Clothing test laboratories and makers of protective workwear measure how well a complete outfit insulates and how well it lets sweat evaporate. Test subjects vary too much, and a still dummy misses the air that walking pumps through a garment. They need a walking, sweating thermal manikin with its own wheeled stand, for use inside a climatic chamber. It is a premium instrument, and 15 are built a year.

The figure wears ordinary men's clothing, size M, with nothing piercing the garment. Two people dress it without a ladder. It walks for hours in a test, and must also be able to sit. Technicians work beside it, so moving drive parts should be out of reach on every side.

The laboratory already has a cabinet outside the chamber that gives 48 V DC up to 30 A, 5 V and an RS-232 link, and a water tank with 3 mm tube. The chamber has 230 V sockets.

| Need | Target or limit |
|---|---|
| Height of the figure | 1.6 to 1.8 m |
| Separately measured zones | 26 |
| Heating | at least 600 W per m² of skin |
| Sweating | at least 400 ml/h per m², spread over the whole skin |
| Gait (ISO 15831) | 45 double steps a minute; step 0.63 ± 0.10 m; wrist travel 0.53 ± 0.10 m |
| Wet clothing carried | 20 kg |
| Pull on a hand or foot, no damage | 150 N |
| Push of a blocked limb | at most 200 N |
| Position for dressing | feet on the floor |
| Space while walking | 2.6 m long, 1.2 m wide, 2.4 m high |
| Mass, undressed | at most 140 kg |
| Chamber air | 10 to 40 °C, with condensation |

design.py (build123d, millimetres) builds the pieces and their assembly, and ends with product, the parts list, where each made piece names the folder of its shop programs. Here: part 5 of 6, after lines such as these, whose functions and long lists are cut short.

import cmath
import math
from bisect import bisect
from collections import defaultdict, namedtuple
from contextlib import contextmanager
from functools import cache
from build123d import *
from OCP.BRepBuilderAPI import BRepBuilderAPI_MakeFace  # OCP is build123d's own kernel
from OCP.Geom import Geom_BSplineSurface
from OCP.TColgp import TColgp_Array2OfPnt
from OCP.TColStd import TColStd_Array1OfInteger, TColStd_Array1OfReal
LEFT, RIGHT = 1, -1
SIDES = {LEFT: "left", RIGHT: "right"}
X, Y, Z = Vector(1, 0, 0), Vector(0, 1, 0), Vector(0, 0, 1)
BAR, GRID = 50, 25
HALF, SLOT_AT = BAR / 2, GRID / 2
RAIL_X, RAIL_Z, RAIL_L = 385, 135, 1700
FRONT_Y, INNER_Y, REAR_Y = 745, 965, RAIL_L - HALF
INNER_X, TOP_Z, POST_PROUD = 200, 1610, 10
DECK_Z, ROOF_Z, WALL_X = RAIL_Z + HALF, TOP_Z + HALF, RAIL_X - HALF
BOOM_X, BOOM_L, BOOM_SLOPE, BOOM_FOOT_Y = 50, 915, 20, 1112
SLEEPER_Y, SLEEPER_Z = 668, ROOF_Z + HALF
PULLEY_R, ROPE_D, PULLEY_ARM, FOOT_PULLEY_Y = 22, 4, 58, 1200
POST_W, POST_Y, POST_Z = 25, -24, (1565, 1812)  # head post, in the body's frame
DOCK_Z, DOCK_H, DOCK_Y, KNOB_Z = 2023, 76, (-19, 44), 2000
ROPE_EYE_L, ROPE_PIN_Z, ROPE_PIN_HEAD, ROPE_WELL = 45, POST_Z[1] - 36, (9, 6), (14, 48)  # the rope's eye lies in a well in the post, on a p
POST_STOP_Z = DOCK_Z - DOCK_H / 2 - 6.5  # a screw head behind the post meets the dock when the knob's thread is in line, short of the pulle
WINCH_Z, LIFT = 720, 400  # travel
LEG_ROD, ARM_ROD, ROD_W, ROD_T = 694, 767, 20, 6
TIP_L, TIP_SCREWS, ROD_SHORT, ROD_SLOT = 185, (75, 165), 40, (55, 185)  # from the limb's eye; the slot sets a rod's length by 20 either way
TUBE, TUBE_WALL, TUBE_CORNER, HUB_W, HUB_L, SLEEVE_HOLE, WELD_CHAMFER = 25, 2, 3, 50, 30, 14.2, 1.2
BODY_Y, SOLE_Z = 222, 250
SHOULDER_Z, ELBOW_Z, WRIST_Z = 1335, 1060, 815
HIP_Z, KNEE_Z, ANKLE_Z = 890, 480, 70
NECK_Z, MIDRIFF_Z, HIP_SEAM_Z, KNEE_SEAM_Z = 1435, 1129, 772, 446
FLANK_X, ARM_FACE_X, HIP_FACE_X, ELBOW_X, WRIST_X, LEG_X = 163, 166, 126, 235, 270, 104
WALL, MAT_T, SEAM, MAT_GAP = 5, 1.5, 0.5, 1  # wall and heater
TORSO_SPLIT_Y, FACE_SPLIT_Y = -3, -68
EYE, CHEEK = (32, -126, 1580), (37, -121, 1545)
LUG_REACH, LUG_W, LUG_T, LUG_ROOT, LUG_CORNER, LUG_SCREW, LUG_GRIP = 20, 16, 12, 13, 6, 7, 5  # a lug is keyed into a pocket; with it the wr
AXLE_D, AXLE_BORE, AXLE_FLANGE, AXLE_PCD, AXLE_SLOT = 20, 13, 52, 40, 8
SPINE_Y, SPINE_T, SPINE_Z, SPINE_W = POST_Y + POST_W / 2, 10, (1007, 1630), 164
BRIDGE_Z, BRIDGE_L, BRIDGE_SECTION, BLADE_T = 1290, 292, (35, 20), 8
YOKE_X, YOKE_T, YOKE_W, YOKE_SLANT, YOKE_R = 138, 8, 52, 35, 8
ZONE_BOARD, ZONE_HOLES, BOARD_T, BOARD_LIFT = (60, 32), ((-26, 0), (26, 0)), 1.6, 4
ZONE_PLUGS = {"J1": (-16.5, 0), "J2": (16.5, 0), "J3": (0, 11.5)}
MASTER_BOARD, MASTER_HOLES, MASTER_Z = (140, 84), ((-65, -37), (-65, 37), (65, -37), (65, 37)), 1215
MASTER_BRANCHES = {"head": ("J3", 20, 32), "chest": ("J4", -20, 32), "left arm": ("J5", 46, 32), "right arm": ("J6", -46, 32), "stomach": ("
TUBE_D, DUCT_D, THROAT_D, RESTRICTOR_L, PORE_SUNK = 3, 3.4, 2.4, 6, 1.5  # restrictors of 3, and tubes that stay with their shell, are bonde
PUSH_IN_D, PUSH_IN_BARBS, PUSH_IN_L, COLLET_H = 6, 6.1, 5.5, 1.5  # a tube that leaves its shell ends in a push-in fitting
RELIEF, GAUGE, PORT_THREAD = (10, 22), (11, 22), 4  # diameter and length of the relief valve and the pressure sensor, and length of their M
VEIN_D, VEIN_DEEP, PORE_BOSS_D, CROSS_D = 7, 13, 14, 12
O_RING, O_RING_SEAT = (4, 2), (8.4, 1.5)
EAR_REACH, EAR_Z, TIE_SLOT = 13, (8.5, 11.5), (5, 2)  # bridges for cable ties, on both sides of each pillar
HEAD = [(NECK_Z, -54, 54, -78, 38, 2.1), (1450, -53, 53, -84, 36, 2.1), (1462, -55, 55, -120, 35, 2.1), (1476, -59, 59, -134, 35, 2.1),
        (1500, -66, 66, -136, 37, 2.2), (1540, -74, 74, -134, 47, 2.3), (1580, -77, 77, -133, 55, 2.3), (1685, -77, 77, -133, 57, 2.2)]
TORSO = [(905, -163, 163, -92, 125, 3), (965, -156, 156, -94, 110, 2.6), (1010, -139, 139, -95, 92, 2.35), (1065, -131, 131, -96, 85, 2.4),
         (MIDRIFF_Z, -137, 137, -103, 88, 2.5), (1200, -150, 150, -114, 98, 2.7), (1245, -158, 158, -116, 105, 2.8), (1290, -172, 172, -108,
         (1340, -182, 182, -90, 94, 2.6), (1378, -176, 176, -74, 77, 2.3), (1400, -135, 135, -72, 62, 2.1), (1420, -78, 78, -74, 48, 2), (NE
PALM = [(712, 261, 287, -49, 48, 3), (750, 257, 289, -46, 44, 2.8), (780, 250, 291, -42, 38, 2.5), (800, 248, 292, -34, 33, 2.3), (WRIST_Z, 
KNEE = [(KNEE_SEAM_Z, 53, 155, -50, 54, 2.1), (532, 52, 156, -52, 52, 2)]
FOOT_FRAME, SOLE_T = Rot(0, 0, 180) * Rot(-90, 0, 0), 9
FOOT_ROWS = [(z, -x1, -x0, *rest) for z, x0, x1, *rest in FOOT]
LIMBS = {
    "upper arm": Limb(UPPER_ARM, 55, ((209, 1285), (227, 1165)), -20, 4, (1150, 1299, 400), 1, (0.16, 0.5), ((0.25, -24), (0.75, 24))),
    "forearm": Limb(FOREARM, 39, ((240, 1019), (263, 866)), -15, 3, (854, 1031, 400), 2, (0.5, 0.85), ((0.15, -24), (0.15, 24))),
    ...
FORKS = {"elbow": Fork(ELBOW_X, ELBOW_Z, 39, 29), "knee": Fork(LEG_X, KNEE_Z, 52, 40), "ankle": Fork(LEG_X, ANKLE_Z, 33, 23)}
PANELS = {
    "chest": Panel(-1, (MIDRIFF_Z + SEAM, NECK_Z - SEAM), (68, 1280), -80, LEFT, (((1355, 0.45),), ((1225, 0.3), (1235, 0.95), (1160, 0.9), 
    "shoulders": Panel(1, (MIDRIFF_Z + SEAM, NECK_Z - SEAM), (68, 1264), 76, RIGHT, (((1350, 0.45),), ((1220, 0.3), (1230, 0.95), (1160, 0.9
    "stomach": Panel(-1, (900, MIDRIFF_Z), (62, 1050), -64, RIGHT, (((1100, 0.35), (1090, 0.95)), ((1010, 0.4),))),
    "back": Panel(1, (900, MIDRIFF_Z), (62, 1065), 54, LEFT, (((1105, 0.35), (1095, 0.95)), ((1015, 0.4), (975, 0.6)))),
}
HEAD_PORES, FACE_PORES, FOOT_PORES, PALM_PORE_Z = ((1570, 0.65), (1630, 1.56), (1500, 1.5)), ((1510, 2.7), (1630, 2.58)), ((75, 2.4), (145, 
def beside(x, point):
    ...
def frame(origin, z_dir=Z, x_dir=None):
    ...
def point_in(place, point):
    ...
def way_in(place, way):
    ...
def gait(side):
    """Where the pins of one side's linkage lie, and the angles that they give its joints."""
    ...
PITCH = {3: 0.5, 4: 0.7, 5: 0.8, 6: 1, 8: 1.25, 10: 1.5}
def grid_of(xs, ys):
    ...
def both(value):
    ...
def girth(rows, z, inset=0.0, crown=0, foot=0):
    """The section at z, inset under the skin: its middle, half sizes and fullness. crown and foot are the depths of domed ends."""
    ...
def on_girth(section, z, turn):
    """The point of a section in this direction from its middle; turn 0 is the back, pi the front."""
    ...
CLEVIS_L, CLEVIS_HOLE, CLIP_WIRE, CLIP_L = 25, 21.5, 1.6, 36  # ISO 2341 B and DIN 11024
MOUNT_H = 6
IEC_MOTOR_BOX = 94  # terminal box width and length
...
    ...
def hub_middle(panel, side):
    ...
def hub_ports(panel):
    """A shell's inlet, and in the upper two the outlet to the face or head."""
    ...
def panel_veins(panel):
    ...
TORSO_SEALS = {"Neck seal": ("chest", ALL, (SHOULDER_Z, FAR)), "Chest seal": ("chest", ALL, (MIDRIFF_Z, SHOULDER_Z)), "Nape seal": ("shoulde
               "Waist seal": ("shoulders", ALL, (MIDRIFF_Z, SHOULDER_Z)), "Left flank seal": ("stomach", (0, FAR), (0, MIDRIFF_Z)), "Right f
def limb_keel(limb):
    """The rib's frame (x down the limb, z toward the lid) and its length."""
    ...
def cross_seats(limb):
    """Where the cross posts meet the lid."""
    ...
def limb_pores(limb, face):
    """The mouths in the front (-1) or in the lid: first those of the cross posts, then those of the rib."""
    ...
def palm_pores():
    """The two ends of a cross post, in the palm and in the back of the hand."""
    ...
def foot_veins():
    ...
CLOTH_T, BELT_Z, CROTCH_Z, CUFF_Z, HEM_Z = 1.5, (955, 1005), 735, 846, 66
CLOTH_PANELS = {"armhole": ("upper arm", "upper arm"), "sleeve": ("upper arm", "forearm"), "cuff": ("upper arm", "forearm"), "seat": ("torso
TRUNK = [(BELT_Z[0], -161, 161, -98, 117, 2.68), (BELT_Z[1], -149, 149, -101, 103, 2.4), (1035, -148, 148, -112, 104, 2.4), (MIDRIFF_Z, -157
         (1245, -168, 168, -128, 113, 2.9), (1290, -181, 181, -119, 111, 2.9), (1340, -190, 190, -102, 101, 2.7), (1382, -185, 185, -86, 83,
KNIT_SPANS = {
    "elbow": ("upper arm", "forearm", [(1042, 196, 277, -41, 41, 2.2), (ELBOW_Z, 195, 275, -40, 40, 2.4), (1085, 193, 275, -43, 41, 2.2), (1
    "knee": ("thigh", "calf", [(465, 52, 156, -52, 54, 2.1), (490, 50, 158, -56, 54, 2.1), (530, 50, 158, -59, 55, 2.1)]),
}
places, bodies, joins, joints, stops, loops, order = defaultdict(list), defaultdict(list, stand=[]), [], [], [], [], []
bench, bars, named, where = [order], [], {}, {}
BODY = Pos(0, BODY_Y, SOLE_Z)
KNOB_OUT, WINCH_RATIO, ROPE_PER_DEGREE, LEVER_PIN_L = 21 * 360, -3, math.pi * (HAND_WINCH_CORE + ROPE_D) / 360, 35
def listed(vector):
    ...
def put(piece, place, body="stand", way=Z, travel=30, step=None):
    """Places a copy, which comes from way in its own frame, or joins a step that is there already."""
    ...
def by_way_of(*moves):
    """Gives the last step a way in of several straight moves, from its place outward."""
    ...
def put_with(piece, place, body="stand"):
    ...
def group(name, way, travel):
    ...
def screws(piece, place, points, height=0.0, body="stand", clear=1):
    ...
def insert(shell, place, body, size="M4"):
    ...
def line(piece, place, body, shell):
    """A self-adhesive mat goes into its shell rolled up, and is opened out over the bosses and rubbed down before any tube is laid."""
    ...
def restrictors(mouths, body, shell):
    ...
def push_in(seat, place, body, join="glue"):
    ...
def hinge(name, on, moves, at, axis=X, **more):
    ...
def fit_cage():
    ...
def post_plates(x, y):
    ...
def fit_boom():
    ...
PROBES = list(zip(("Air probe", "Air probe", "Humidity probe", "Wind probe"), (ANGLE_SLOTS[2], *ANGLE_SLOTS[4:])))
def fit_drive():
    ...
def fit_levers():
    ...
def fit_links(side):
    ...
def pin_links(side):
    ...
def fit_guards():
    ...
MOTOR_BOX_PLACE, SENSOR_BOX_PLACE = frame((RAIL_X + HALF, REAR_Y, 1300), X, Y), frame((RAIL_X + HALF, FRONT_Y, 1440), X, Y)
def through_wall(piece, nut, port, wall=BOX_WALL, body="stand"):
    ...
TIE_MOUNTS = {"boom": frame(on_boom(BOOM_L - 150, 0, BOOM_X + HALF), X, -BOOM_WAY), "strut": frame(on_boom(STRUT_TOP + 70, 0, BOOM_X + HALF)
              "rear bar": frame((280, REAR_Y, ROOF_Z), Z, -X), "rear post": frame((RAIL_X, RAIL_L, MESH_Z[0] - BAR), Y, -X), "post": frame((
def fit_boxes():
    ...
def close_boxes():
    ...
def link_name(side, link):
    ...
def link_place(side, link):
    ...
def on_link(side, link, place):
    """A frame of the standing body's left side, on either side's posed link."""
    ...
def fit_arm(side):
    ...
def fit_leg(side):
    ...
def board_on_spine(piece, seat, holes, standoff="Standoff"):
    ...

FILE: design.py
def fit_spine():
    put("Spine", BODY * frame((0, spine_face(1), 0), -Y, X), "torso")
    put("Shoulder bridge", BODY * Pos(0, 0, BRIDGE_Z), "torso", Y)
    for x in BRIDGE_BOLTS:
        put("Cap screw M6x45", BODY * frame((x, BRIDGE_Y[1], BRIDGE_Z), Y), "torso", travel=46)
    put("Neck bar", BODY, "torso", Y)
    for z in NECK_BOLTS:
        put("Cap screw M8x30", BODY * frame((0, SPINE_Y, z), -Y), "torso", travel=31)
    put("Hip yoke", BODY * Pos(0, 0, HIP_Z), "torso", -Z)
    for x in YOKE_BOLTS:
        put("Cap screw M5x20", BODY * frame((x, SPINE_Y + SPINE_T / 2, HIP_Z + YOKE_TOP), -Z), "torso", travel=21)
    board_on_spine("Master board", MASTER_SEAT, MASTER_HOLES)
    for zone, seat in SPINE_BOARDS.items():
        named[zone] = board_on_spine("Zone board", seat, ZONE_HOLES, "Long standoff" if zone == "shoulders" else "Standoff")  # that board straddles the neck bar
    for piece, seat, holes, grip, screw in (("Reservoir", RESERVOIR_SEAT, unit_feet(RESERVOIR), 2, "M3x8"), ("Pump", PUMP_SEAT, unit_feet(PUMP), 2, "M3x8"), ("Manifold", MANIFOLD_SEAT, MANIFOLD_HOLES, MANIFOLD[2], "M3x25")):
        put(piece, BODY * on_spine(*seat), "torso")
        screws(f"Button screw {screw}", BODY * on_spine(*seat), holes, grip, "torso")
    valves = where[put("Valve bank", where["Manifold-1"] * VALVE_SEAT, "torso", -Y, 60)]
    screws("Cap screw M3x10", valves, VALVE_SCREWS, VALVE_BASE_T, "torso")
    *named["outlets"], named["supply"] = (push_in("Manifold-1", where["Manifold-1"] * seat, "torso", "press") for seat in (*OUTLET_SEATS, SUPPLY_SEAT))
    put("Relief valve", where["Manifold-1"] * RELIEF_SEAT, "torso", travel=10)
    named["spine"] = put("Pressure sensor", where["Manifold-1"] * GAUGE_SEAT, "torso", travel=20)


def gasket(piece, place, body, cover, way):
    joins.append([put(piece, place, body, way), cover, "glue"])  # its adhesive back; the other face is bare


def fit_cover(piece, place, body, way, travel=130, pores=(), seals=(), ports=()):
    """A shell or lid that comes with its gaskets, restrictors, fittings and heater."""
    with group(piece.lower(), way_in(place, way), travel):
        cover = put(piece, place, body)
        for seal in seals:
            gasket(seal, place, body, cover, -way)
        restrictors(pores, body, cover)
        named[piece.lower(), "ports"] = [push_in(cover, place * seat, body) for seat in ports]
        line(piece, place, body, cover)


def close_body():
    for side, name in grid_of(SIDES, LIMBS):
        limb, body, piece = LIMBS[name], link_name(side, name), f"{SIDES[side].title()} {name}"
        for seat in cross_seats(limb):
            put("O-ring", on_link(side, name, frame(seat, Y) * Pos(0, 0, O_RING[1] / 2 - O_RING_SEAT[1])), body, travel=10)
        fit_cover(f"{piece} lid", link_place(side, name), body, Y, 60, [on_link(side, name, mouth) for mouth in limb_pores(limb, 1)], [f"{piece} seal"])
        for x, z in limb.keel:
            put("Sunk screw M4x16", on_link(side, name, frame((x, limb.split + 10, z), Y)), body, travel=17)
    for side in SIDES:
        fit_cover(f"{SIDES[side].title()} sole", link_place(side, "foot"), link_name(side, "foot"), -Z, 30)
        for x, y in SOLE_SCREWS:
            put("Sunk screw M4x12", on_link(side, "foot", frame((x, y, 3), -Z)), link_name(side, "foot"), travel=16)
    with group("head", Z, 210):
        head = put("Head", BODY, "torso")
        for x, z in FACE_SCREWS:
            insert(head, BODY * frame((x, FACE_SPLIT_Y, z), -Y), "torso")
        restrictors([BODY * mouth for *_, mouth in head_veins()], "torso", head)
        line("Head", BODY, "torso", head)
    for z in HEAD_SCREW_ZS:
        put("Sunk screw M4x16", BODY * frame((0, NECK_BAR_Y[1] + 8, z), Y), "torso", travel=17)
    put("Head post", BODY * Pos(0, POST_Y, 0), "torso", travel=130)
    for z in POST_BOLTS:
        put("Cap screw M8x55", BODY * frame((0, POST_Y - POST_W / 2, z), -Y), "torso", travel=56)
    put("Cap screw M8x12", BODY * frame((0, POST_Y + POST_W / 2, POST_STOP_Z - SOLE_Z), Y), "torso", travel=13)
    put("Rope eye", BODY * Pos(0, POST_Y, ROPE_PIN_Z), "torso", travel=ROPE_WELL[1])
    put("Rope pin", BODY * frame((0, POST_Y + POST_W / 2, ROPE_PIN_Z), Y), "torso")  # frees the lowered body for a closed collar; in the dock it can't back out
    with group("face", -Y, 60):
        face = put("Face", BODY, "torso")
        gasket("Face seal", BODY, "torso", face, Y)
        restrictors([BODY * mouth for *_, mouth in face_veins()], "torso", face)
        line("Face", BODY, "torso", face)
        for side in SIDES:
            through_wall("Eye socket", "Socket nut", on_link(side, "torso", frame(EYE, -Y, X)), 7, "torso")
            through_wall("Water coupling", "Panel nut M12x1", on_link(side, "torso", frame(CHEEK, -Y, Z * -side)), 7, "torso")
    for x, z in FACE_SCREWS:
        named["face screws"] = put("Sunk screw M4x16", BODY * frame((x, FACE_SPLIT_Y - 10, z), -Y), "torso", travel=17)
    for name, panel in PANELS.items():
        seals = [seal for seal, (shell, *_) in TORSO_SEALS.items() if shell == name]
        fit_cover(name.title(), BODY, "torso", Y * panel.face, pores=[BODY * mouth for *_, mouth in panel_veins(panel)], seals=seals, ports=hub_ports(panel))
        for x in both(panel.pillar[0]):
            put("Sunk screw M4x16", BODY * frame((x, spine_face(panel.face) + 8 * panel.face, panel.pillar[1]), Y * panel.face), "torso", travel=17)


slings = []


def draw_on_skin():
    """The sweating skin is stretched over the closed body once the joints' friction is set. It gives at elbows and knees as they bend."""
    bench[-1].append({"put": [], "in_place": "opened"})
    put_with("Sweating skin vest", BODY, "torso")
    for side, word in SIDES.items():
        panel = {name: put_with(f"Sweating skin {word} {name}", link_place(side, name), link_name(side, name)) for name in LIMBS}
        joins.append([panel["hip"], panel["thigh"], "sew"])
        for joint, (upper, lower, _) in KNIT_SPANS.items():
            span = put_with(f"Sweating skin {word} {joint}", link_place(side, upper), link_name(side, upper))
            joins.extend([span, panel[name], "sew"] for name in (upper, lower))
            slings.append([span, link_name(side, upper), link_name(side, lower)])


def dress():
    """The coverall is unzipped and drawn on. Its sleeves, seat and legs fold at the joints."""
    bench[-1].append({"put": [], "in_place": "opened"})
    trunk = put_with("Coverall trunk", BODY, "torso")
    put_with("Coverall collar", BODY, "torso")
    put_with("Coverall belt", BODY, "torso")
    for side, word in SIDES.items():
        panel = {part: put_with(f"Coverall {word} {part}", link_place(side, drawn_on), link_name(side, link)) for part, (drawn_on, link) in CLOTH_PANELS.items()}
        for part, ends, links in (("sleeve", ("armhole", "cuff"), ("upper arm", "forearm")), ("seat", ("trunk", "seam"), ("torso", "thigh")), ("leg", ("seam", "hem"), ("thigh", "calf"))):
            joins.extend([panel[part], panel.get(end, trunk), "sew"] for end in ends)
            slings.append([panel[part], *(link_name(side, link) for link in links)])
    put("Coverall buckle", BODY * frame((0, TRUNK[1][3] - 4, sum(BELT_Z) / 2), -Y, X), "torso")

def couple_rods(side):
    pins = gait(side)
    for limb, link, lug_x, out in (("leg", "calf", LEG_X, -1), ("arm", "forearm", WRIST_X, 1)):
        body, lever, x = f"{SIDES[side]} {limb} rod", f"{SIDES[side]} {limb} lever", lug_x + out * (LUG_T / 2 + 1 + ROD_T / 2)
        back, front, along = beside(side * (x + ROD_T), pins[f"{limb} rod"]), beside(side * x, pins[f"{limb} eye"]), beside(0, pins[f"{limb} rod"] - pins[f"{limb} eye"]).normalized()
        lever_eye, lug_eye = frame(back, X * -side, Y), frame(front, X * side * out, way_in(link_place(side, link), Z))
        with group(body, along, 45):
            lap = frame(front - X * side * ROD_T / 2, X * side, along)
            tip, rod = put("Rod tip", lap, body), put(f"{limb.title()} rod", frame(back - X * side * ROD_T / 2, X * side, -along), body)
            screws("Button screw M6x12", lap, [(at, 0) for at in TIP_SCREWS], 2 * ROD_T, body)
            joins.extend([put("Rod bush", eye * frame((0, 0, -ROD_T / 2), -Z), body, travel=10), bar, "press"] for eye, bar in ((lever_eye, rod), (lug_eye, tip)))
        by_way_of(along * 100, Z * -320 if limb == "arm" else X * -side * x, Y * -1600)
        head = lever_eye * Pos(0, 0, ROD_T / 2 + 1.5)
        for depth in (1.5, ROD_T + TUBE + 3.5):
            put("Rod washer", head * Pos(0, 0, -depth), lever, X, 25)
        put(f"Shoulder screw 8x{LEVER_PIN_L}", head, lever, travel=LEVER_PIN_L + 12)
        put("Lock nut M6", head * frame((0, 0, -LEVER_PIN_L), -Z), lever, travel=12)
        pin = put("Clevis pin", lug_eye * Pos(0, 0, ROD_T / 2 + 0.5), link_name(side, link))  # comes out without a tool, for dressing
        put("Rod washer", lug_eye * Pos(0, 0, -LUG_T - ROD_T / 2 - 2), link_name(side, link), -Z, 10)
        joins.append([put("Spring clip", where[pin] * Pos(0, 0, -CLEVIS_HOLE), link_name(side, link), -X), pin, "snap"])
        hinge(body, lever, body, back)
        loops.append({"between": [body, link_name(side, link)], "at": listed(front), "axis": listed(X)})


def fit_all():
    fit_cage()
    fit_levers()
    with group("drive", Y, 950):
        fit_drive()
        for side in SIDES:
            fit_links(side)
    post_plates(0, REAR_Y)
    for side in SIDES:
        pin_links(side)
    fit_guards()
    fit_boom()
    fit_boxes()
    with group("manikin", -Z, 100):
        fit_spine()
        for side in SIDES:
            fit_leg(side)
        for side in SIDES:
            fit_arm(side)
        close_body()
    knob = frame((HALF - BOOM_X, HANG_Y, KNOB_Z), -X)  # draws the head post against the dock's wall
    put("Dock knob", knob, "dock knob")
    joints.append({"name": "dock knob", "type": "screw", "on": "torso", "moves": "dock knob", "at": listed(knob.position), "axis": listed(-X), "pitch": PITCH[8], "range": [0, KNOB_OUT], "comes_out": True})
    joints.append({"name": "lift", "type": "cord", "on": "stand", "moves": "torso", "at": [0, HANG_Y, TIP_PULLEY[1]], "axis": [0, 0, -1], "range": [0, LIFT], "after": {"dock knob": KNOB_OUT}})
    for side in SIDES:
        put("Eye plug", on_link(side, "torso", frame(EYE, -Y, X)) * Pos(0, 0, 6), "torso")
    close_boxes()
    draw_on_skin()
    dress()
    for side in SIDES:
        couple_rods(side)


def walk(strides=3):
    """Elbows, knees and ankles are tried by hand and set; their friction holds them while the crank walks the limbs at 45 double steps a minute."""
    tried = {"left knee": 24, "right knee": 2, "left ankle": -12, "right ankle": -14, "left elbow": 8, "right elbow": -8}
    held = dict.fromkeys([*tried, "crank", "winch crank"], 0)
    return [{"move": {**held, **tried}, "seconds": 1}, {"move": held, "seconds": 1}, *({"move": {**held, "crank": 90 * k}, "seconds": 0.33, "steady": True} for k in range(1, 4 * strides + 1))]


def rope():
    """From the winch drum over the three pulleys to the head post."""
    foot_z, rear_y, slope = SLEEPER_Z + PULLEY_ARM, REAR_Y + PULLEY_ARM, listed(BOOM_WAY)
    over = [((0, rear_y + PULLEY_R, WINCH_Z + 20), Z), ((0, rear_y + PULLEY_R, SLEEPER_Z), Z), ((0, rear_y, SLEEPER_Z + PULLEY_R), -Y), ((0, FOOT_PULLEY_Y, foot_z - PULLEY_R), -Y),
            (Vector(0, FOOT_PULLEY_Y, foot_z) - BOOM_UP * PULLEY_R, slope), (Vector(0, *TIP_PULLEY) + BOOM_UP * PULLEY_R, slope), ((0, HANG_Y, TIP_PULLEY[1]), -Z)]
    return {"d": ROPE_D, "finish": "zinc steel", "through": [*(["stand", listed(at), listed(way)] for at, way in over), ["torso", [0, HANG_Y, SOLE_Z + ROPE_PIN_Z + ROPE_EYE_L], listed(-Z)]]}


# An outside tank feeds the reservoir through the cheek couplings. The pump gives 30 ml/min, more than a leg's 25, and the relief valve
# returns the rest to the reservoir, which holds the manifold at SWEAT_BAR with any valve open or none. The eight valves open in turn, and the
# length of a dose sets that line's sweat rate: each of the 128 pores passes 0.9 ml/min, within 3% from hip to toe, and its check valve keeps
# the line from draining. The master corrects each dose by the pressure sensor, and stops the pump over 2 bar or, for a leak, under 1.5.
SWEAT_BAR = 1.8
# The boards in the body are coated, and their plugs are packed with silicone grease.
laid = []
VEIN_SLACK = 1.01
FREE_LENGTHS = {
    "left upper arm heater": [50, 100], "left forearm link 1 bus": [45], "left forearm heater": [50, 95], "left hip link 1 bus": [45], "left thigh link 1 bus": [45],
    "left thigh heater": [80], "left thigh lid heater": [130], "left calf link 1 bus": [45], "left calf link 2 bus": [45], "left calf heater": [65],
    "left calf lid heater": [120], "left shoulder bus": [110, 180, 60], "left elbow bus": [55, 160, 43], "left elbow water": [215], "left hip water": [195],
    "left thigh bus": [140], "left thigh water": [120], "left knee bus": [41, 190, 44], "left knee water": [240], "left foot heater": [65, 185, 50],
    "right upper arm heater": [50, 100], "right forearm link 1 bus": [45], "right forearm heater": [50, 95], "right hip link 1 bus": [45], "right thigh link 1 bus": [45],
    "right thigh heater": [85], "right thigh lid heater": [130], "right calf link 1 bus": [45], "right calf link 2 bus": [45], "right calf heater": [65],
    "right calf lid heater": [115], "right shoulder bus": [110, 180, 60], "right elbow bus": [55, 160, 43], "right elbow water": [215], "right hip water": [170],
    "right thigh bus": [140], "right thigh water": [120], "right knee bus": [41, 187, 44], "right knee water": [240], "right foot heater": [65, 185, 50], "chest bus": [115],
    "shoulders bus": [180], "stomach bus": [115], "back bus": [215], "face bus": [60], "chest heater": [120], "chest water": [375], "shoulders heater": [130],
    "shoulders water": [290], "stomach heater": [115], "stomach water": [240], "back heater": [110], "back water": [115], "suction water": [37], "pump": [110],
    "pressure water": [115], "head heater": [140], "face heater": [175], "power in": [395], "signal in": [235, 235], "fill water": [190, 230], "vent water": [190, 230],
    "mains in": [65, 75, 100, 100, 70, 46, 47], "mains out": [80], "speed control": [77, 270], "left hip lid heater": [175], "right hip lid heater": [175], "left hip heater": [115],
    "left shoulder water": [145, 45, 182, 203], "left hip bus": [75, 85, 105, 168, 105], "right hip heater": [98], "right shoulder water": [145, 45, 182, 203],
    "right hip bus": [75, 90, 105, 168, 105], "head bus": [216, 95],
    "probes": [260, 400, 190, 265, 75, 310, 265, 75, 375, 260, 75, 435, 265, 75], "host cable": [100, 465], "left hand heater": [60, 100], "right hand heater": [60, 100],
    "signal cable": [1140, 100], "power cable": [1315, 215], "earth": [80, 100], "motor": [76, 310, 560], "turn sensor": [77, 380, 405],
    "valves": [85, 135], "head water": [215, 170], "face water": [190, 180], "return water": [138, 88], "pressure sensor": [148, 98],
    **{f"{word} {name}": [length] for word in SIDES.values() for name, length in (("calf heater to knee", 140), ("hand water", 130), ("foot heater to sole", 95), ("foot water", 270))},
}


def via_of(run, lengths):
    """A run names its ends and holds in turn, and the points by which it is led."""
    via = []
    for stop in run[:-1]:
        via += [stop, next(lengths, 0)] if isinstance(stop, str) else [listed(stop)]
    return [*via, run[-1]]


def harness(name, after, ends, runs, wires=(), cables=(), holds=None, **dressing):
    lengths = iter(FREE_LENGTHS.get(name, ()))
    routes = [{"via": via_of(run, lengths), **dressing} for run in runs]
    laid.append({"name": name, **({"after": after} if after else {}), "ends": ends, "holds": holds or {}, "runs": routes, "wires": list(wires), "cables": list(cables)})


class View:
    """Points, ends and holds, given in one frame; side -1 mirrors its x."""

    def __init__(self, place=Pos(), side=LEFT):
        self.place, self.side = place, side

    def __call__(self, x, y, z):
        return point_in(self.place, (self.side * x, y, z))

    def way(self, way):
        return listed((self(*way) - self(0, 0, 0)).normalized())

    def end(self, on, by, at, out, row=None, **more):
        return {**({"on": on} if on else {}), "by": by, "at": listed(self(*at)), "out": self.way(out), **({"row": self.way(row)} if row else {}), **more}

    def tie(self, to, at, along):
        return {"tie": to, "at": listed(self(*at)), "along": self.way(along)}

    def stuck(self, on, at, along, by="glue"):
        return {"by": by, "on": on, "at": listed(self(*at)), "along": self.way(along)}


WORLD, TRUNK_VIEW = View(), View(BODY)


def plug(board, reference, **more):
    return {"board": board, "ref": reference, **more}


def over_plug(board, reference, height):
    return point_in(where[board], (*ZONE_PLUGS[reference], height))


def bus(name, after, branch, source, board, way, holds=None):
    """Heater supply and RS-485 pair, from the master board or the zone before to a zone board."""
    first = plug(source, "J2") if source else plug("Master board-1", MASTER_BRANCHES[branch][0])
    amps, rating, size = branch_amps(branch), {"amps": 8.5, "keyed": "label"}, "AWG18 PTFE" if "leg" in branch else "AWG20 silicone"
    wires = [["+48V" if source else f"+48V_{first['ref']}>+48V", "a.1", "b.1", f"{size} red", amps], ["GND", "a.2", "b.2", f"{size} black", amps],
             ["BUS_A", "a.3", "b.3", "AWG26 silicone white", 0.05], ["BUS_B", "a.4", "b.4", "AWG26 silicone blue", 0.05]]
    harness(f"{name} bus", after, {"a": {**first, **rating}, "b": plug(board, "J1", **rating)}, [["a", *way, "b"]], wires, holds=holds, cover="twisted")


def heater_wires(end, zone):
    amps = round(HEATER_WATTS[zone] / HEATER_VOLTS, 1)
    cores = [("HEAT", "AWG26 silicone orange", amps), ("HEAT_RETURN", "AWG26 silicone brown", amps), ("SENSE", "AWG28 silicone yellow", 0.001), ("GND", "AWG28 silicone grey", 0.001)]
    return [[net, f"plug.{k + 1}", f"{end}.{k + 1}", size, current] for k, (net, size, current) in enumerate(cores)]


def heater_lead(name, after, zone, board, lead, way, holds=None):
    harness(f"{name} heater", after, {"plug": plug(board, "J3", keyed="label"), "mat": lead}, [["plug", *way, "mat"]], heater_wires("mat", zone), holds=holds)


def also_feed(zone, lead, run):
    """Gives the last heater lead a branch to a second mat, in parallel."""
    last = laid[-1]
    lengths = iter(FREE_LENGTHS.get(f"{last['name']} to {zone}", ()))
    last["ends"][zone] = lead
    last["runs"].append({"via": via_of(run, lengths)})
    last["wires"] += heater_wires(zone, zone)


def water_tube(name, after, first, last, way, holds=None):
    harness(f"{name} water", after, {"a": first, "b": last}, [["a", *way, "b"]], cables=[{"kind": "PU hose 3x1.8", "d": TUBE_D, "from": "a", "to": "b"}], holds=holds)


def keel_view(side, name):
    keel, length = limb_keel(LIMBS[name])
    return View(on_link(side, name, keel)), length


def pillar_tie(side, name, lower=False, hand=1):
    keel, length = keel_view(side, name)
    return keel.tie(f"{SIDES[side].title()} {name}-1", (length * lower, hand * (EAR_REACH - 2), EAR_Z[1] + 2.2), X)


def pushed_in(fitting):
    return View(where[fitting]).end(fitting, "fitting", (0, 0, COLLET_H), Z)


def gallery_port(side, name, outlet=False):
    return pushed_in(named[side, name, "ports"][outlet])


def boss_socket(view, shell, middle, toward):
    out = (toward - middle).normalized()
    return view.end(f"{shell}-1", "fitting", middle + out * PORE_BOSS_D / 2, out)


def vein_inlet(view, shell, veins):
    start, end, _ = veins[0]
    return boss_socket(view, shell, end, start)


def lay_veins(view, shell, veins):
    """Tubes from boss to boss, bonded in over the shell's mat."""
    for k, (start, end, *_) in enumerate(veins, 1):
        name = f"{shell.lower()} vein {k}"
        FREE_LENGTHS[f"{name} water"] = [round(VEIN_SLACK * ((end - start).length - PORE_BOSS_D), 1)]
        water_tube(name, f"{shell} heater-1", boss_socket(view, shell, start, end), boss_socket(view, shell, end, start), [])


def mat_lead(side, name, board, lid):
    """Where a limb's mat gives off its lead, level with its board; and a point to lead it by."""
    limb, view = LIMBS[name], View(link_place(side, name), side)
    z = min(point_in(view.place.inverse(), where[board].position).Z, limb.lid[1] - 58) - 15 * lid
    turn = side * {"hip": (-2.9, -0.15 * side), "thigh": (-2.1, 0.25), "calf": (-2.1, 0.25)}.get(name, (-2.35, 0.3))[lid]
    at = on_girth(girth(limb.rows, z, WALL + MAT_T, limb.crown), z, turn)
    out = Vector(-math.sin(turn), -math.cos(turn), 0) * (0.35 if lid else 0.4) + (-Z if lid else Y)
    return view.end(f"{SIDES[side].title()} {name}{' lid' * lid} heater-1", "lead", at, out), view(*(at + out * 16))


def wire_limb(side, name):
    word, boards, after = f"{SIDES[side]} {name}", named[side, name, "boards"], named[side, name, "ready"]
    branch = f"{SIDES[side]} {'arm' if 'arm' in name else 'leg'}"
    for k, (source, board) in enumerate(zip(boards, boards[1:])):
        bus(f"{word} link {k + 1}", after, branch, source, board, [(over_plug(source, "J2", 31) + over_plug(board, "J1", 31)) / 2])
    lead, point = mat_lead(side, name, boards[0], False)
    lid_lead, lid_point = mat_lead(side, name, boards["arm" not in name], True)
    if "arm" in name:  # one zone: the lid's mat shares its plug
        harness(f"{word} heater", named[RIGHT, "shoulder"], {"plug": plug(boards[0], "J3", keyed="label"), "mat": lead, "lid": lid_lead}, [["plug", over_plug(boards[0], "J3", 20), "mat"], ["plug", lid_point, "lid"]],
                heater_wires("mat", name) + heater_wires("lid", f"{name} lid"))
    else:
        heater_lead(word, after, name, boards[0], lead, [over_plug(boards[0], "J3", 22), point])
        if name == "calf":  # the knee belongs to the shin's zone
            mat, calf = f"Knee heater-{1 + (side == RIGHT)}", View(link_place(side, name) * Pos(side * LEG_X, 0))
            kneecap = on_girth(girth(KNEE, KNEE_Z - 6, WALL + MAT_T), KNEE_Z - 6, math.pi + 0.4)
            also_feed("knee", View(where[mat]).end(mat, "lead", kneecap, (0, 1, -0.3)), ["plug", calf(-16, 12, 395), calf(-19, 0, 430), calf(-17, -14, 462), "knee"])
        heater_lead(f"{word} lid", named[RIGHT, "shoulder"], f"{name} lid", boards[1], lid_lead, [lid_point])


def wire_fork(side, joint, upper, lower, branch):
    """Bus and tube cross an elbow or knee through its axis, the bus tied to the pillars on both sides."""
    (above, length), (below, _) = keel_view(side, upper), keel_view(side, lower)
    axis, name = View(link_place(side, lower), side)(FORKS[joint].x, 0, FORKS[joint].z), f"{SIDES[side]} {joint}"
    holds = {"above": pillar_tie(side, upper, True), "below": pillar_tie(side, lower)}
    bus(name, named[side, joint], branch, named[side, upper, "boards"][-1], named[side, lower, "boards"][0], [above(length - 22, 8, 27), "above", axis - X * 4, "below", below(22, 8, 27)], holds)
    water_tube(name, named[side, joint], gallery_port(side, upper, True), gallery_port(side, lower),
               [above(length - 9, -6, 16), above(length + 2, -10, 20), axis + X * 4, below(-2, -10, 20), below(9, -6, 16)])


def manifold_port(k):
    return pushed_in(named["outlets"][k])


def wire_arm(side):
    word, after = SIDES[side], named[side, "shoulder"]
    torso, arm, hand = (View(link_place(side, link), side) for link in ("torso", "upper arm", "hand"))
    keel, _ = keel_view(side, "upper arm")
    holds = {"spine": torso.tie("Spine-1", (76, SPINE_Y - 3, 1322), Z), "pillar": pillar_tie(side, "upper arm", hand=side)}
    bus(f"{word} shoulder", after, f"{word} arm", None, named[side, "upper arm", "boards"][0],
        [torso(48, -52, 1265), torso(54, -32, 1297), "spine", torso(112, -2.5, SHOULDER_Z), torso(170, -2.5, SHOULDER_Z), arm(194, -3, 1322), "pillar", keel(30, 6 * side, 30)], holds)
    water_tube(f"{word} shoulder", after, manifold_port(1 if side == LEFT else 6), gallery_port(side, "upper arm"),
               [torso(34, 34, 1040), torso(78, 22, 1052), "edge", "waist", torso(86, -8, 1280), "top", torso(112, 2.5, SHOULDER_Z), torso(170, 2.5, SHOULDER_Z), arm(208, 0, 1322), keel(-2, -10 * side, 20), keel(9, -6 * side, 16)],
               {"edge": torso.stuck("Spine-1", (83.7, -3, 1105), Z), "waist": torso.tie("Spine-1", (84, -4, 1148), Z), "top": torso.tie("Spine-1", (84, -5, 1322), Z)})
    wire_fork(side, "elbow", "upper arm", "forearm", f"{word} arm")
    board = named[side, "forearm", "boards"][1]
    palm, (keel, length) = on_girth(girth(PALM, 778, WALL + MAT_T), 778, -1.5), keel_view(side, "forearm")
    heater_lead(f"{word} hand", f"@{word} hand", "hand", board, hand.end(f"{word.title()} hand heater-1", "lead", palm, (1, 0, 1)),
                [over_plug(board, "J3", 20), "pillar", hand(WRIST_X - 3 * side, -2, 832), hand(WRIST_X - 1, -1, 803)], {"pillar": pillar_tie(side, "forearm", True)})
    inlet = hand.end(f"{word.title()} hand-1", "fitting", PALM_INLET, Vector(PALM_INLET) - (PALM_INLET[0], palm_pores()[0].position.Y, PALM_PORE_Z))
    outlet = {**gallery_port(side, "forearm", True), "after": f"@{word} hand"}  # the tube is bonded into the open hand, and plugs into the forearm
    water_tube(f"{word} hand", f"{word.title()} hand heater-1", outlet, inlet, [keel(length - 9, -6, 16), keel(length + 2, -10, 20), hand(WRIST_X + 2 * side, -8, 834), hand(WRIST_X, -13, 803)])


def wire_leg(side):
    word, title, after = SIDES[side], SIDES[side].title(), named[side, "leg"]
    torso, hip, foot = (View(link_place(side, link), side) for link in ("torso", "hip", "foot"))
    holds = {"spine": torso.tie("Spine-1", (76, SPINE_Y - 3, 1146), -Z), "edge": torso.stuck("Spine-1", (84.2, -9, 1070), -Z),
             "yoke": torso.tie("Hip yoke-1", (YOKE_TIE[0], YOKE_W / 2 + 3, SPINE_Z[0] - 2), -X), "axis": hip.tie(f"{title} hip-1", (32, 6, HIP_Z), -Z)}
    bus(f"{word} hip", after, f"{word} leg", None, named[side, "hip", "boards"][0],
        [torso(58, -48, 1176), "spine", "edge", torso(86, 18, 1018), "yoke", torso(36, 44, 985), torso(33, 32, 945), "axis", hip(42, 22, 872), hip(56, 24, 905)], holds)
    water_tube(f"{word} hip", after, manifold_port(0 if side == LEFT else 7), gallery_port(side, "hip"), [torso(33, 38, 1020), torso(29, 50, 985), torso(30, 34, 945), hip(38, 14, 915), hip(50, 6, 936)])
    bus(f"{word} thigh", after, f"{word} leg", named[side, "hip", "boards"][-1], named[side, "thigh", "boards"][0], [hip(68, 14, 816), hip(80, 12, HIP_SEAM_Z), hip(88, 10, 726)])
    water_tube(f"{word} thigh", after, gallery_port(side, "hip", True), gallery_port(side, "thigh"), [hip(68, -4, 805), hip(79, 0, HIP_SEAM_Z), hip(89, -7, 736)])
    wire_fork(side, "knee", "thigh", "calf", f"{word} leg")
    board = named[side, "calf", "boards"][2]
    instep, (keel, length) = point_in(FOOT_FRAME, on_girth(girth(FOOT_ROWS, 58, WALL + MAT_T), 58, math.pi)), keel_view(side, "calf")
    holds = {"pillar": pillar_tie(side, "calf", True), "arch": foot.stuck(f"{title} foot-1", (LEG_X - 14, -18, 48), (0, -1, -1))}
    heater_lead(f"{word} foot", named[side, "ankle"], "foot", board, foot.end(f"{title} foot heater-1", "lead", instep, (0, 1, -0.5)),
                [over_plug(board, "J3", 20), "pillar", foot(LEG_X - 4, 0, ANKLE_Z), "arch"], holds)
    also_feed("sole", foot.end(f"{title} sole heater-1", "lead", (LEG_X - 4, -70, WALL + MAT_T), (0, 1, 0.5)), ["arch", foot(LEG_X - 10, -32, 24), "sole"])
    water_tube(f"{word} foot", named[side, "ankle"], gallery_port(side, "calf", True), vein_inlet(foot, f"{title} foot", foot_veins()),
               [keel(length - 9, -6, 16), keel(length + 2, -10, 20), foot(LEG_X + 4, 0, ANKLE_Z), foot(LEG_X + 3, -16, 36), foot(*FOOT_INLET)])
    lay_veins(foot, f"{title} foot", foot_veins()[1:])


def wire_torso():
    at, ready, closing = TRUNK_VIEW, named["spine"], named["face screws"]
    bus("chest", ready, "chest", None, named["chest"], [at(-19, -56, 1265), at(-17, -56, 1318)])
    bus("shoulders", ready, "chest", named["chest"], named["shoulders"], [at(30, -52, 1337), at(45, -30, 1340), at(43, 38, 1342), at(30, 61, 1344)])
    bus("stomach", ready, "stomach", None, named["stomach"], [at(-19, -56, 1165), at(-17, -56, 1112)])
    bus("back", ready, "stomach", named["stomach"], named["back"], [at(24, -52, 1112), at(42, -30, 1141), at(40, 8, 1143), at(5, 30, 1135), at(-20, 40, 1114)])
    bus("head", ready, "head", None, named["head"], [at(20, -60, 1265), at(16, -62, 1340), "neck", at(18, -48, 1472)], {"neck": at.tie("Spine-1", (22, SPINE_Y - 3, 1426), Z)})
    bus("face", ready, "head", named["head"], named["face"], [at(0, -54, 1531)])
    for name, panel in PANELS.items():
        x, z = SPINE_BOARDS[name][1], SPINE_BOARDS[name][2] - 8
        mat = on_girth(girth(TORSO, z, WALL + MAT_T), z, math.pi * (panel.face < 0) - 0.25 * panel.face)
        heater_lead(name, closing, name, named[name], at.end(f"{name.title()} heater-1", "lead", mat, (0.6, -0.5 * panel.face, 0.6)), [over_plug(named[name], "J3", 30)])
        near, inlet = View(BODY, panel.inlet), pushed_in(named[name, "ports"][0])
        lay_veins(at, name.title(), [[hub_middle(panel, side) for side in SIDES], *panel_veins(panel)])
        way = {"chest": [near(10, 42, 1045), near(70, 40, 1084), near(98, 0, 1130), near(86, -44, 1220), near(56, -58, 1268)], "shoulders": [near(7, 36, 1050), near(10, 52, 1150), near(30, 52, 1235), near(52, 56, 1262)],
               "stomach": [near(28, 44, 1026), near(90, 30, 1028), near(97, -14, 1030), near(62, -34, 1034)], "back": [near(20, 28, 1040), near(44, 34, 1062)]}[name]
        water_tube(name, closing, manifold_port({"back": 2, "chest": 3, "shoulders": 4, "stomach": 5}[name]), inlet, way)
    water_tube("suction", ready, at.end("Reservoir-1", "fitting", (30, 30, 1153), -Z), at.end("Pump-1", "fitting", (33, 40, 1120), Z), [])
    harness("pump", ready, {"a": plug("Master board-1", "J10"), "b": at.end("Pump-1", "lead", (54, 10, 1128), Z)}, [["a", at(30, -42, 1172), at(52, -20, 1150), at(54, 4, 1146), "b"]],
            [["PUMP", "a.1", "b.1", "AWG26 silicone red", 0.1], ["PUMP_RETURN", "a.2", "b.2", "AWG26 silicone black", 0.1]])
    harness("valves", ready, {"a": plug("Master board-1", "J11"), "b": View(where["Valve bank-1"]).end("Valve bank-1", "lead", (0, 0, 30), Z)},
            [["a", at(0, -46, 1172), at(-36, -28, 1152), "window", at(-30, 12, 1144), at(-2, 16, 1126), "b"]],
            [["+5V", "a.1", "b.1", "AWG26 silicone red", 0.15], *([f"VALVE{k}", f"a.{k + 1}", f"b.{k + 1}", "AWG28 silicone black", 0.05] for k in range(1, len(MANIFOLD_PORTS) + 1))],
            holds={"window": at.stuck("Spine-1", (-34.5, SPINE_Y + SPINE_T / 2, 1146), Y)}, cover="braid")
    water_tube("pressure", ready, at.end("Pump-1", "fitting", (54, 36, 1108), X), pushed_in(named["supply"]), [at(76, 26, 1092), at(76, 8, 1048)])
    water_tube("return", ready, View(where["Relief valve-1"]).end("Relief valve-1", "fitting", (0, 0, RELIEF[1]), Z), at.end("Reservoir-1", "fitting", (-RESERVOIR[1] / 2, 22, 1215), -X),
               [at(-96, 8, 1050), at(-88, 8, 1105), "waist", at(-76, 16, 1200)], {"waist": at.tie("Spine-1", (-76, spine_face(1) + 2, 1148), Z)})
    harness("pressure sensor", ready, {"a": plug("Master board-1", "J12"), "b": View(where["Pressure sensor-1"]).end("Pressure sensor-1", "lead", (0, 0, GAUGE[1]), Z)},
            [["a", at(44, -58, 1200), at(36, -58, 1165), "spine", at(41, -22, 1072), at(40, -38, 1044), "b"]],
            [[net, f"a.{k}", f"b.{k}", f"AWG28 silicone {colour}", 0.01] for k, (net, colour) in enumerate((("+5V", "red"), ("PRESSURE", "white"), ("GND", "black")), 1)],
            holds={"spine": at.stuck("Spine-1", (42, SPINE_Y - 1.5, 1110), -Z)}, cover="twisted")


def wire_head():
    at, after = TRUNK_VIEW, "Rope pin-1"
    nape, brow = (on_girth(girth(HEAD, z, WALL + MAT_T, HEAD_CROWN), z, turn) for z, turn in ((1545, 0.85), (1608, math.pi)))
    heater_lead("head", after, "head", named["head"], at.end("Head heater-1", "lead", nape, -Y), [at(36, -42, 1522), at(44, -14, 1540)])
    heater_lead("face", after, "face", named["face"], at.end("Face heater-1", "lead", brow, (0, 1, -0.5)), [at(-28, -55, 1522), at(-8, -80, 1590)])
    for name, source, veins, way in (("head", "shoulders", head_veins(), [at(54, 52, 1278), at(58, 54, 1340), at(28, 18, 1385), "neck", at(23, 8, 1480), at(*HEAD_INLET)]),
                                     ("face", "chest", face_veins(), [at(-52, -56, 1292), at(-36, -44, 1370), "neck", at(-16, -58, 1464), at(*FACE_INLET)])):
        outlet, neck = pushed_in(named[source, "ports"][1]), PANELS[source].face
        lay_veins(at, name.title(), veins[1:])
        water_tube(name, after, outlet, vein_inlet(at, name.title(), veins), way, {"neck": at.tie("Spine-1", (22 * neck, spine_face(neck) + 2 * neck, 1412), Z)})
    (x, y, z), tail = EYE, 18
    ends = {"eye": at.end("Eye socket-2", "solder", (-x, y + tail, z), Y, X, pitch=6), "board": plug("Master board-1", "J1")}
    amps = round(sum(map(branch_amps, MASTER_BRANCHES)))
    harness("power in", after, ends, [["eye", at(-24, -80, 1570), at(-6, -66, 1510), at(-4, -50, 1430), at(0, -62, 1340), at(0, -68, 1265), "board"]],
            [["+48V", "eye.1", "board.2", "AWG12 silicone red", amps], ["GND", "eye.2", "board.1", "AWG12 silicone black", amps]])
    ends = {"eye": at.end("Eye socket-1", "solder", (x, y + tail, z), Y, X, pitch=3), "board": plug("Master board-1", "J2")}
    harness("signal in", after, ends, [["eye", at(30, -84, 1574), at(14, -68, 1520), "neck", at(10, -50, 1370), at(9, -50, 1290), at(30, -50, 1230), "board"]],
            [[net.replace("+5V", "+5V>HOST_ON"), f"eye.{k}", f"board.{k}", f"AWG26 silicone {colour}", current] for k, (net, colour, current) in enumerate(data_cores("BODY"), 1)],
            holds={"neck": at.stuck("Spine-1", (10, SPINE_Y - 2, 1410), -Z)}, cover="twisted")
    for side, name in ((LEFT, "fill"), (RIGHT, "vent")):
        near = View(BODY, side)
        water_tube(name, after, near.end(f"Water coupling-{1 + (side == RIGHT)}", "fitting", (CHEEK[0], CHEEK[1] + 20, CHEEK[2]), Y), near.end("Reservoir-1", "fitting", (28, 26, 1237), Z),
                   [near(44, -70, 1535), near(40, -30, 1475), "neck", near(50, 22, 1378), near(52, 42, 1325), near(30, 42, 1280)], {"neck": near.tie("Spine-1", (28, SPINE_Y + 5, 1426), -Z)})


# Thermocouples for the garment, parked over the right side of the cage: colour, y on the top rail, y and z of their fall
SPARE_LEADS = [("orange", 950, ((1093, 1480), (1049, 1135), (984, 933), (1132, 683), (1231, 419))), ("orange", 935, ((1050, 1480), (1020, 1135), (950, 900), (871, 776), (975, 466))),
               ("white", 915, ((990, 1500), (899, 1389), (1000, 1230), (900, 1150), (962, 1066))), ("grey", 790, ((800, 1540), (829, 1381), (832, 428), (785, 40)))]


def data_cores(far_end):
    """5 V and the two lines of an RS-232 link."""
    return [("+5V", "red", 0.15), ("GND", "black", 0.15), (f"TO_{far_end}", "white", 0.01), (f"FROM_{far_end}", "blue", 0.01)]


def cable(kind, d, first, last, cores):
    return {"kind": kind, "d": d, "from": first, "to": last, "cores": [[net, str(k + 1), str(k + 1), colour, amps] for k, (net, colour, amps) in enumerate(cores)]}


def gland(use):
    return {"by": named[use], "at": listed(point_in(where[named[use]], Z * 8)), "along": listed(way_in(where[named[use]], Z))}


def tied(mount, d=7):
    return View(TIE_MOUNTS[mount]).tie(named[mount], (0, 0, MOUNT_H + d / 2), X)


def wire_motor_box():
    at, after, level = View(MOTOR_BOX_PLACE), named["Motor box-1"], 0.6 * MOTOR_BOX[2]
    ends = {"inlet": at.end("Mains inlet-1", "spade 4.8", (INLET_PORT[1], -101, level + 5), Y, X, pitch=14), "earth": at.end("Mains inlet-1", "spade 4.8", (INLET_PORT[1], -101, level - 9), Y, X),
            "stud": at.end(named["earth stud"], "ring M6", (*EARTH_AT, EARTH_PILLAR_L + 0.7), -X, Z), "line": at.end("Contactor-1", "ferrule", (-20, -29, 44), -Y, X, pitch=9),
            "load": at.end("Contactor-1", "ferrule", (-15, 29, 44), Y, X, pitch=9), "hold": at.end("Contactor-1", "ferrule", (-38, 29, 44), Y, X, pitch=9),
            "A1": at.end("Contactor-1", "ferrule", (-34, 29, 20), Y, X), "A2": at.end("Contactor-1", "ferrule", (-12, -29, 20), -Y, X),
            "stop": at.end(named["stop"], "ferrule", (-60, -85, level), X, Z, pitch=9), "start": at.end(named["start"], "ferrule", (-60, 85, level), X, Z, pitch=9),
            "mains": at.end("Inverter-1", "ferrule", (38, 55, 50), Y, X, pitch=8), "case": at.end("Inverter-1", "ferrule", (28, -55, 38), -Y, X)}
    # L goes through Stop, then through Start or the hold-in contact beside it, to the coil's A1, and A2 returns to N. Two wires on one terminal share a twin ferrule
    latch = (("L", "line.1", "stop.1"), ("READY", "stop.2", "start.1"), ("READY", "start.1", "hold.1"), ("COIL", "start.2", "hold.2"), ("COIL", "hold.2", "A1.1"))
    harness("mains in", after, {end: ends[end] for end in ("inlet", "line", "stop", "start", "hold", "A1", "A2")},
            [["inlet", "line"], ["line", "stop"], ["stop", at(-46, -66, 76), "side", at(-46, 66, 76), "start"], ["start", "hold"], ["hold", at(-36, 50, 32), "A1"], ["A2", at(-15, -50, 32), "line"]],
            [["L", "inlet.1", "line.1", "0.75 mm2 brown", 4], ["N", "inlet.2", "line.2", "0.75 mm2 blue", 4], *([*wire, "0.75 mm2 red", 0.1] for wire in latch), ["N", "A2.1", "line.2", "0.75 mm2 blue", 0.1]],
            holds={"side": at.stuck("Contactor-1", (-49, 0, 58), Y)})
    harness("mains out", after, {end: ends[end] for end in ("load", "mains")}, [["load", "mains"]], [["L1", "load.1", "mains.1", "0.75 mm2 brown", 4], ["N1", "load.2", "mains.2", "0.75 mm2 blue", 4]])
    harness("earth", after, {end: ends[end] for end in ("earth", "stud", "case")}, [["earth", at(-26, -74, 36), "stud"], ["stud", at(-20, -84, 22), at(10, -80, 32), "case"]],
            [["PE", "stud.1", f"{end}.1", "0.75 mm2 green-yellow"] for end in ("earth", "case")])
    terminal_box = point_in(where["Motor housing-1"], (-IEC_MOTOR_BOX / 2 - 3, 86.5, -95.5))
    harness("motor", after, {"a": at.end("Inverter-1", "ferrule", (60, -55, 55), -Y, X, pitch=8), "b": WORLD.end("Motor housing-1", "lead", terminal_box, X)},
            [["a", "gland", at(50, -320, 55), "post", (250, 1660, 945), (140, 1470, 1120), "b"]], holds={"gland": gland("motor"), "post": tied("rear post", 8)},
            cables=[cable("4x0.75 cable", 8, "a", "b", (("U", "brown", 1.9), ("V", "black", 1.9), ("W", "grey", 1.9), ("PE", "green-yellow", 0)))])
    harness("turn sensor", after, {"a": at.end("Inverter-1", "ferrule", (74, 55, 68), Y, X, pitch=4), "b": View(where["Turn sensor-1"]).end("Turn sensor-1", "lead", (0, 0, 34), Z)},
            [["a", "gland", at(55, 260, 45), (380, 1700, 1660), "bar", (170, 1632, 1630), (30, 1614, 1500), "b"]], holds={"gland": gland("sensor"), "bar": tied("rear bar")},
            cables=[cable("3x0.34 cable", 6, "a", "b", (("+24V", "brown", 0.01), ("COM", "blue", 0.01), ("TURN", "black", 0.01)))])
    harness("speed control", after, {"a": at.end("Inverter-1", "ferrule", (40, 55, 74), Y, X, pitch=4), "b": at.end(None, "open", (130, 60, level), Y)},
            [["a", "gland", at(80, 205, level), "b"]], holds={"gland": gland("control")}, cables=[cable("3x0.34 cable", 6, "a", "b", (("DRIVE_A", "white", 0.05), ("DRIVE_B", "blue", 0.05), ("COM", "black", 0.05)))])

def wire_stand():
    at, box, tip = WORLD, View(SENSOR_BOX_PLACE), EYE[1] - 6 - PLUG_L
    ends, holds, runs, leads = {}, {mount: tied(mount) for mount in ("boom", "strut", "front bar")}, [["boom", "strut", "front bar"]], []
    for k, probe in enumerate(PROBES, 1):
        first, inlet, last, stud = f"probe{k}", f"gland{k}", f"plug{k}", View(where[named[probe]])
        ends |= {first: stud.end(named[probe], "lead", (10, 0, 0), X), last: plug("Ambient board-1", f"J{k + 2}", fitted_in_place=True, keyed="label")}
        holds[inlet] = gland(f"probe {k}")
        runs += [[first, stud(26, 18, -4), "boom"], ["front bar", point_in(where[named[f"probe {k}"]], Z * 100), inlet, last]]
        leads.append(cable("3x0.14 cable", 3, first, last, (("+5V", "red", 0.07), (f"PROBE{k}", "white", 0.001), ("GND", "black", 0.07))))
    harness("probes", named["Sensor box-1"], ends, runs, cables=leads, holds=holds)
    laid[-1]["runs"][0]["cover"] = "ties"
    for k, (colour, y, way) in enumerate(SPARE_LEADS):
        start, hang = on_boom(STRUT_TOP + 110 + 6 * k, 0, -BOOM_X - HALF - 1.5), [(-RAIL_X - HALF - 4 - 3 * k, *point) for point in way]
        harness(f"thermocouple {k + 1}", None, {"a": at.end(None, "open", start - Z * 22, Z), "b": at.end(None, "open", hang[-1], Z)}, [["a", "boom", start + (-22, 8, 16), "rail", (hang[0][0] - 6, y, ROOF_Z + 4), (hang[0][0] - 3, y + 8, TOP_Z - BAR / 2), *hang[:-1], "b"]],
                [[f"TC{k + 1}{pole}", f"a.{pin}", f"b.{pin}", f"AWG24 {colour}", 0] for pole, pin in zip("PN", "12")], dressed=True, cover="twisted",
                holds={"boom": at.stuck("Boom-2", start, Z, "tape"), "rail": at.stuck("Top rail-2", (-RAIL_X, y, ROOF_Z + 1.5), -X, "tape")})
    droop = [(82, 36, 1812), (116, 130, 1768), (152, 200, 1712), (190, 275, 1665), (225, 420, 1570), (400, 600, 1330)]
    harness("signal cable", "Eye plug-2", {"a": TRUNK_VIEW.end("Eye socket-1", "push-pull 4", (EYE[0], tip, EYE[2]), -Y, drawn="Eye plug-1"), "b": plug("Ambient board-1", "J1", fitted_in_place=True, keyed="label")},
            [["a", *droop, box(-40, -160, 36), "gland", "b"]], holds={"gland": gland("body")}, cables=[cable("4x0.25 cable", 6, "a", "b", data_cores("BODY"))])
    harness("power cable", "Eye plug-2", {"a": TRUNK_VIEW.end("Eye socket-2", "M17 2", (-EYE[0], tip, EYE[2]), -Y, drawn="Eye plug-2", amps=30, mm2=4), "b": at.end(None, "open", (RAIL_X + 150, FRONT_Y, 960), -X)},
            [["a", *(Vector(point) + (12, -14, -12) for point in droop), "post", "b"]], holds={"post": tied("post", 10)},
            cables=[cable("2x4 silicone cable", 10, "a", "b", (("+48V", "red", 25), ("GND", "black", 25)))])
    harness("host cable", named["Sensor box-1"], {"a": plug("Ambient board-1", "J2", fitted_in_place=True, keyed="label"), "b": box.end(None, "open", (20, -540, 36), Y)}, [["a", "gland", "b"]],
            holds={"gland": gland("enclosure")}, cables=[cable("4x0.25 cable", 6, "a", "b", data_cores("HOST"))])


def harnesses():
    for side in SIDES:
        for name in LIMBS:
            wire_limb(side, name)
        wire_arm(side)
        wire_leg(side)
    wire_torso()
    wire_head()
    wire_motor_box()
    wire_stand()
    return laid


# What each piece is
AL, PROFILE, STEEL, STAINLESS = "aluminium 6061-T6", "aluminium 6063-T6", "mild steel S235", "stainless steel 304"
STRONG_AL, HARD_STAINLESS, TOUGH_STEEL = "aluminium 7075-T6", "stainless steel 420", "alloy steel 42CrMo4"  # the bar for axles and crank pins comes quenched and tempered
SKIN_POWDER = "aluminium-filled PA12, 0.7 W/m K"
SKIN, BLACK, NAVY, KNIT_GREY = "#aaa39a paint", "#1b1b1d paint", "#2b2a6b fabric", "#8f897f fabric"


def thread(male, d, start, end, pitch=None):
    return {"male": male, "d": d, "pitch": pitch or PITCH[d], "from": listed(start), "to": listed(end)}


def axial(male, d, z0, z1, pitch=None):
    return [thread(male, d, Z * z0, Z * z1, pitch)]


def tapped(bores):
    return [thread(False, bore.d, bore.at, Vector(bore.at) + Vector(bore.along) * bore.depth) for bore in bores if "tapped" in bore.kind]


def made_pieces():
    shells = [*"Head Face Chest Shoulders Stomach Back Knee".split(), *(f"{side} {part}" for side in ("Left", "Right") for part in (*LIMBS, *(f"{name} lid" for name in LIMBS), "hand", "hand back", "foot", "sole"))]
    families = [
        (PROFILE, "aluminium", BAR_LENGTHS),
        (AL, "aluminium", ["Foot plate", "Head plate", "Strut plate", "Heel plate", "Castor plate", "Winch plate", "Guard tab", "Bearing riser", "Sensor bracket", "Shaft support", "Leg lever spacer",
                           "Bearing spacer", "Post plate", "Strap", "Ankle strap", "Shoulder bridge", "Torque anchor"]),
        (STRONG_AL, "aluminium", ["Leg rod", "Arm rod", "Rod tip", "Housing", "Clamp ring", "Bearing cup", "Spine", "Neck bar", "Shoulder blade"]),
        (STRONG_AL, "black anodised", ["Lever stub"]),
        (AL, "black anodised", ["Dock", "Dock cheek", "Pulley cheek", "Drive plate", "Distance tube", "Stub support"]),
        (STEEL, BLACK, [*LEVER_TUBES, "Lever hub", "Crush sleeve", "Crank"]),
        ("structural steel S355", BLACK, ["Hip yoke"]),
        (TOUGH_STEEL, "zinc steel", ["Crank pin"]),
        ("galvanised steel DX51D", "zinc steel", ["Probe angle"]),
        (STAINLESS, "stainless steel", ["Crank shaft", "Crank sleeve", "Leg link", "Arm link", "Lever shaft", "Pivot", "Rod lug", "Head post"]),
        (HARD_STAINLESS, "stainless steel", ["Axle", "Shoulder pressure plate", "Hip pressure plate"]),
        ("ABS", "#2a2a2a plastic", ["Back guard", "Mesh frame"]),
        ("acetal (POM)", "black plastic", ["Pulley"]),
        ("acetal (POM)", "white plastic", ["Manifold"]),
        ("PC", "clear", ["Finger pane"]),
        ("phenolic laminate", "#7a4a26 plastic", ["Friction disc", "Friction washer"]),
        ("PA12", "#d9d7cf paint", ["Motor box", "Sensor box"]),  # the flame-retardant powder, V0
        ("ABS V0", "#d9d7cf plastic", ["Motor box lid", "Sensor box lid"]),
        ("PA12", SKIN, shells),  # of SKIN_POWDER
        ("FR4", "green", ["Zone board", "Master board", "Ambient board"]),
    ]
    pieces = {name: {"folder": name.lower().replace(" ", "_"), "material": material, "finish": finish} for material, finish, names in families for name in names}
    threads = {"Castor plate": tapped(CASTOR_BORES), "Winch plate": tapped(WINCH_BORES), "Drive plate": tapped(DRIVE_BORES), "Dock": tapped(DOCK_BORES), "Crank": tapped(CRANK_BORES), "Shaft support": tapped(SUPPORT_BORES),
               "Spine": tapped(spine_bores()), "Shoulder bridge": tapped(BRIDGE_BORES), "Shoulder blade": tapped(BLADE_BORES), "Head post": tapped(POST_BORES), "Axle": tapped(AXLE_BORES) + axial(True, AXLE_D, -45, AXLE_THREAD_TO, 1),
               "Pivot": axial(False, 5, 6.5, PIVOT_HEAD - 2), "Rod lug": tapped(LUG_BORES), "Rod tip": tapped(TIP_BORES), "Housing": tapped(HOUSING_BORES), "Clamp ring": tapped(CLAMP_BORES),
               "Stub support": tapped(STUB_SUPPORT_BORES), "Torque anchor": tapped(ANCHOR_BORES), "Manifold": tapped(MANIFOLD_BORES), "Neck bar": tapped(neck_bar_bores()), "Crank pin": axial(True, 10, CRANK_PIN_L, CRANK_PIN_THREAD_TO),
               **{name: axial(True, 10, LINK_SHORT, LINK_SHORT + LINK_THREAD) + axial(True, 10, length - LINK_SHORT, length - LINK_SHORT - LINK_THREAD) for name, length in LINK_LENGTHS.items()}}
    for name, cut in threads.items():
        pieces[name]["threads"] = cut
    return pieces


def bought(name, material, finish, grams, threads=(), **more):
    return {"bought": name, "material": material, "finish": finish, "grams": grams, **({"threads": list(threads)} if threads else {}), **more}


# Peak watts of each heater at 48 V: 700 W/m2 over its share of 1.7 m2 of skin
HEATER_WATTS = {"head": 62, "face": 34, "chest": 96, "shoulders": 94, "stomach": 44, "back": 62, "upper arm": 41, "upper arm lid": 15, "forearm": 27, "forearm lid": 16, "hand": 26,
                "hip": 44, "hip lid": 18, "thigh": 50, "thigh lid": 31, "calf": 45, "calf lid": 31, "knee": 12, "foot": 30, "sole": 13}
HEATER_VOLTS, MAT_CELSIUS = 48, 65  # a mat's thermostat opens at this temperature; at full power under a 35 C skin the mats reach 45
BRANCH_ZONES = {"head": ("head", "face"), "chest": ("chest", "shoulders"), "stomach": ("stomach", "back"), "arm": ("upper arm", "forearm", "hand"), "leg": ("hip", "thigh", "knee", "calf", "foot", "sole")}


def branch_amps(branch):
    return round(sum(watts for zone, watts in HEATER_WATTS.items() if zone.removesuffix(" lid") in BRANCH_ZONES[branch.split()[-1]]) / HEATER_VOLTS, 1)
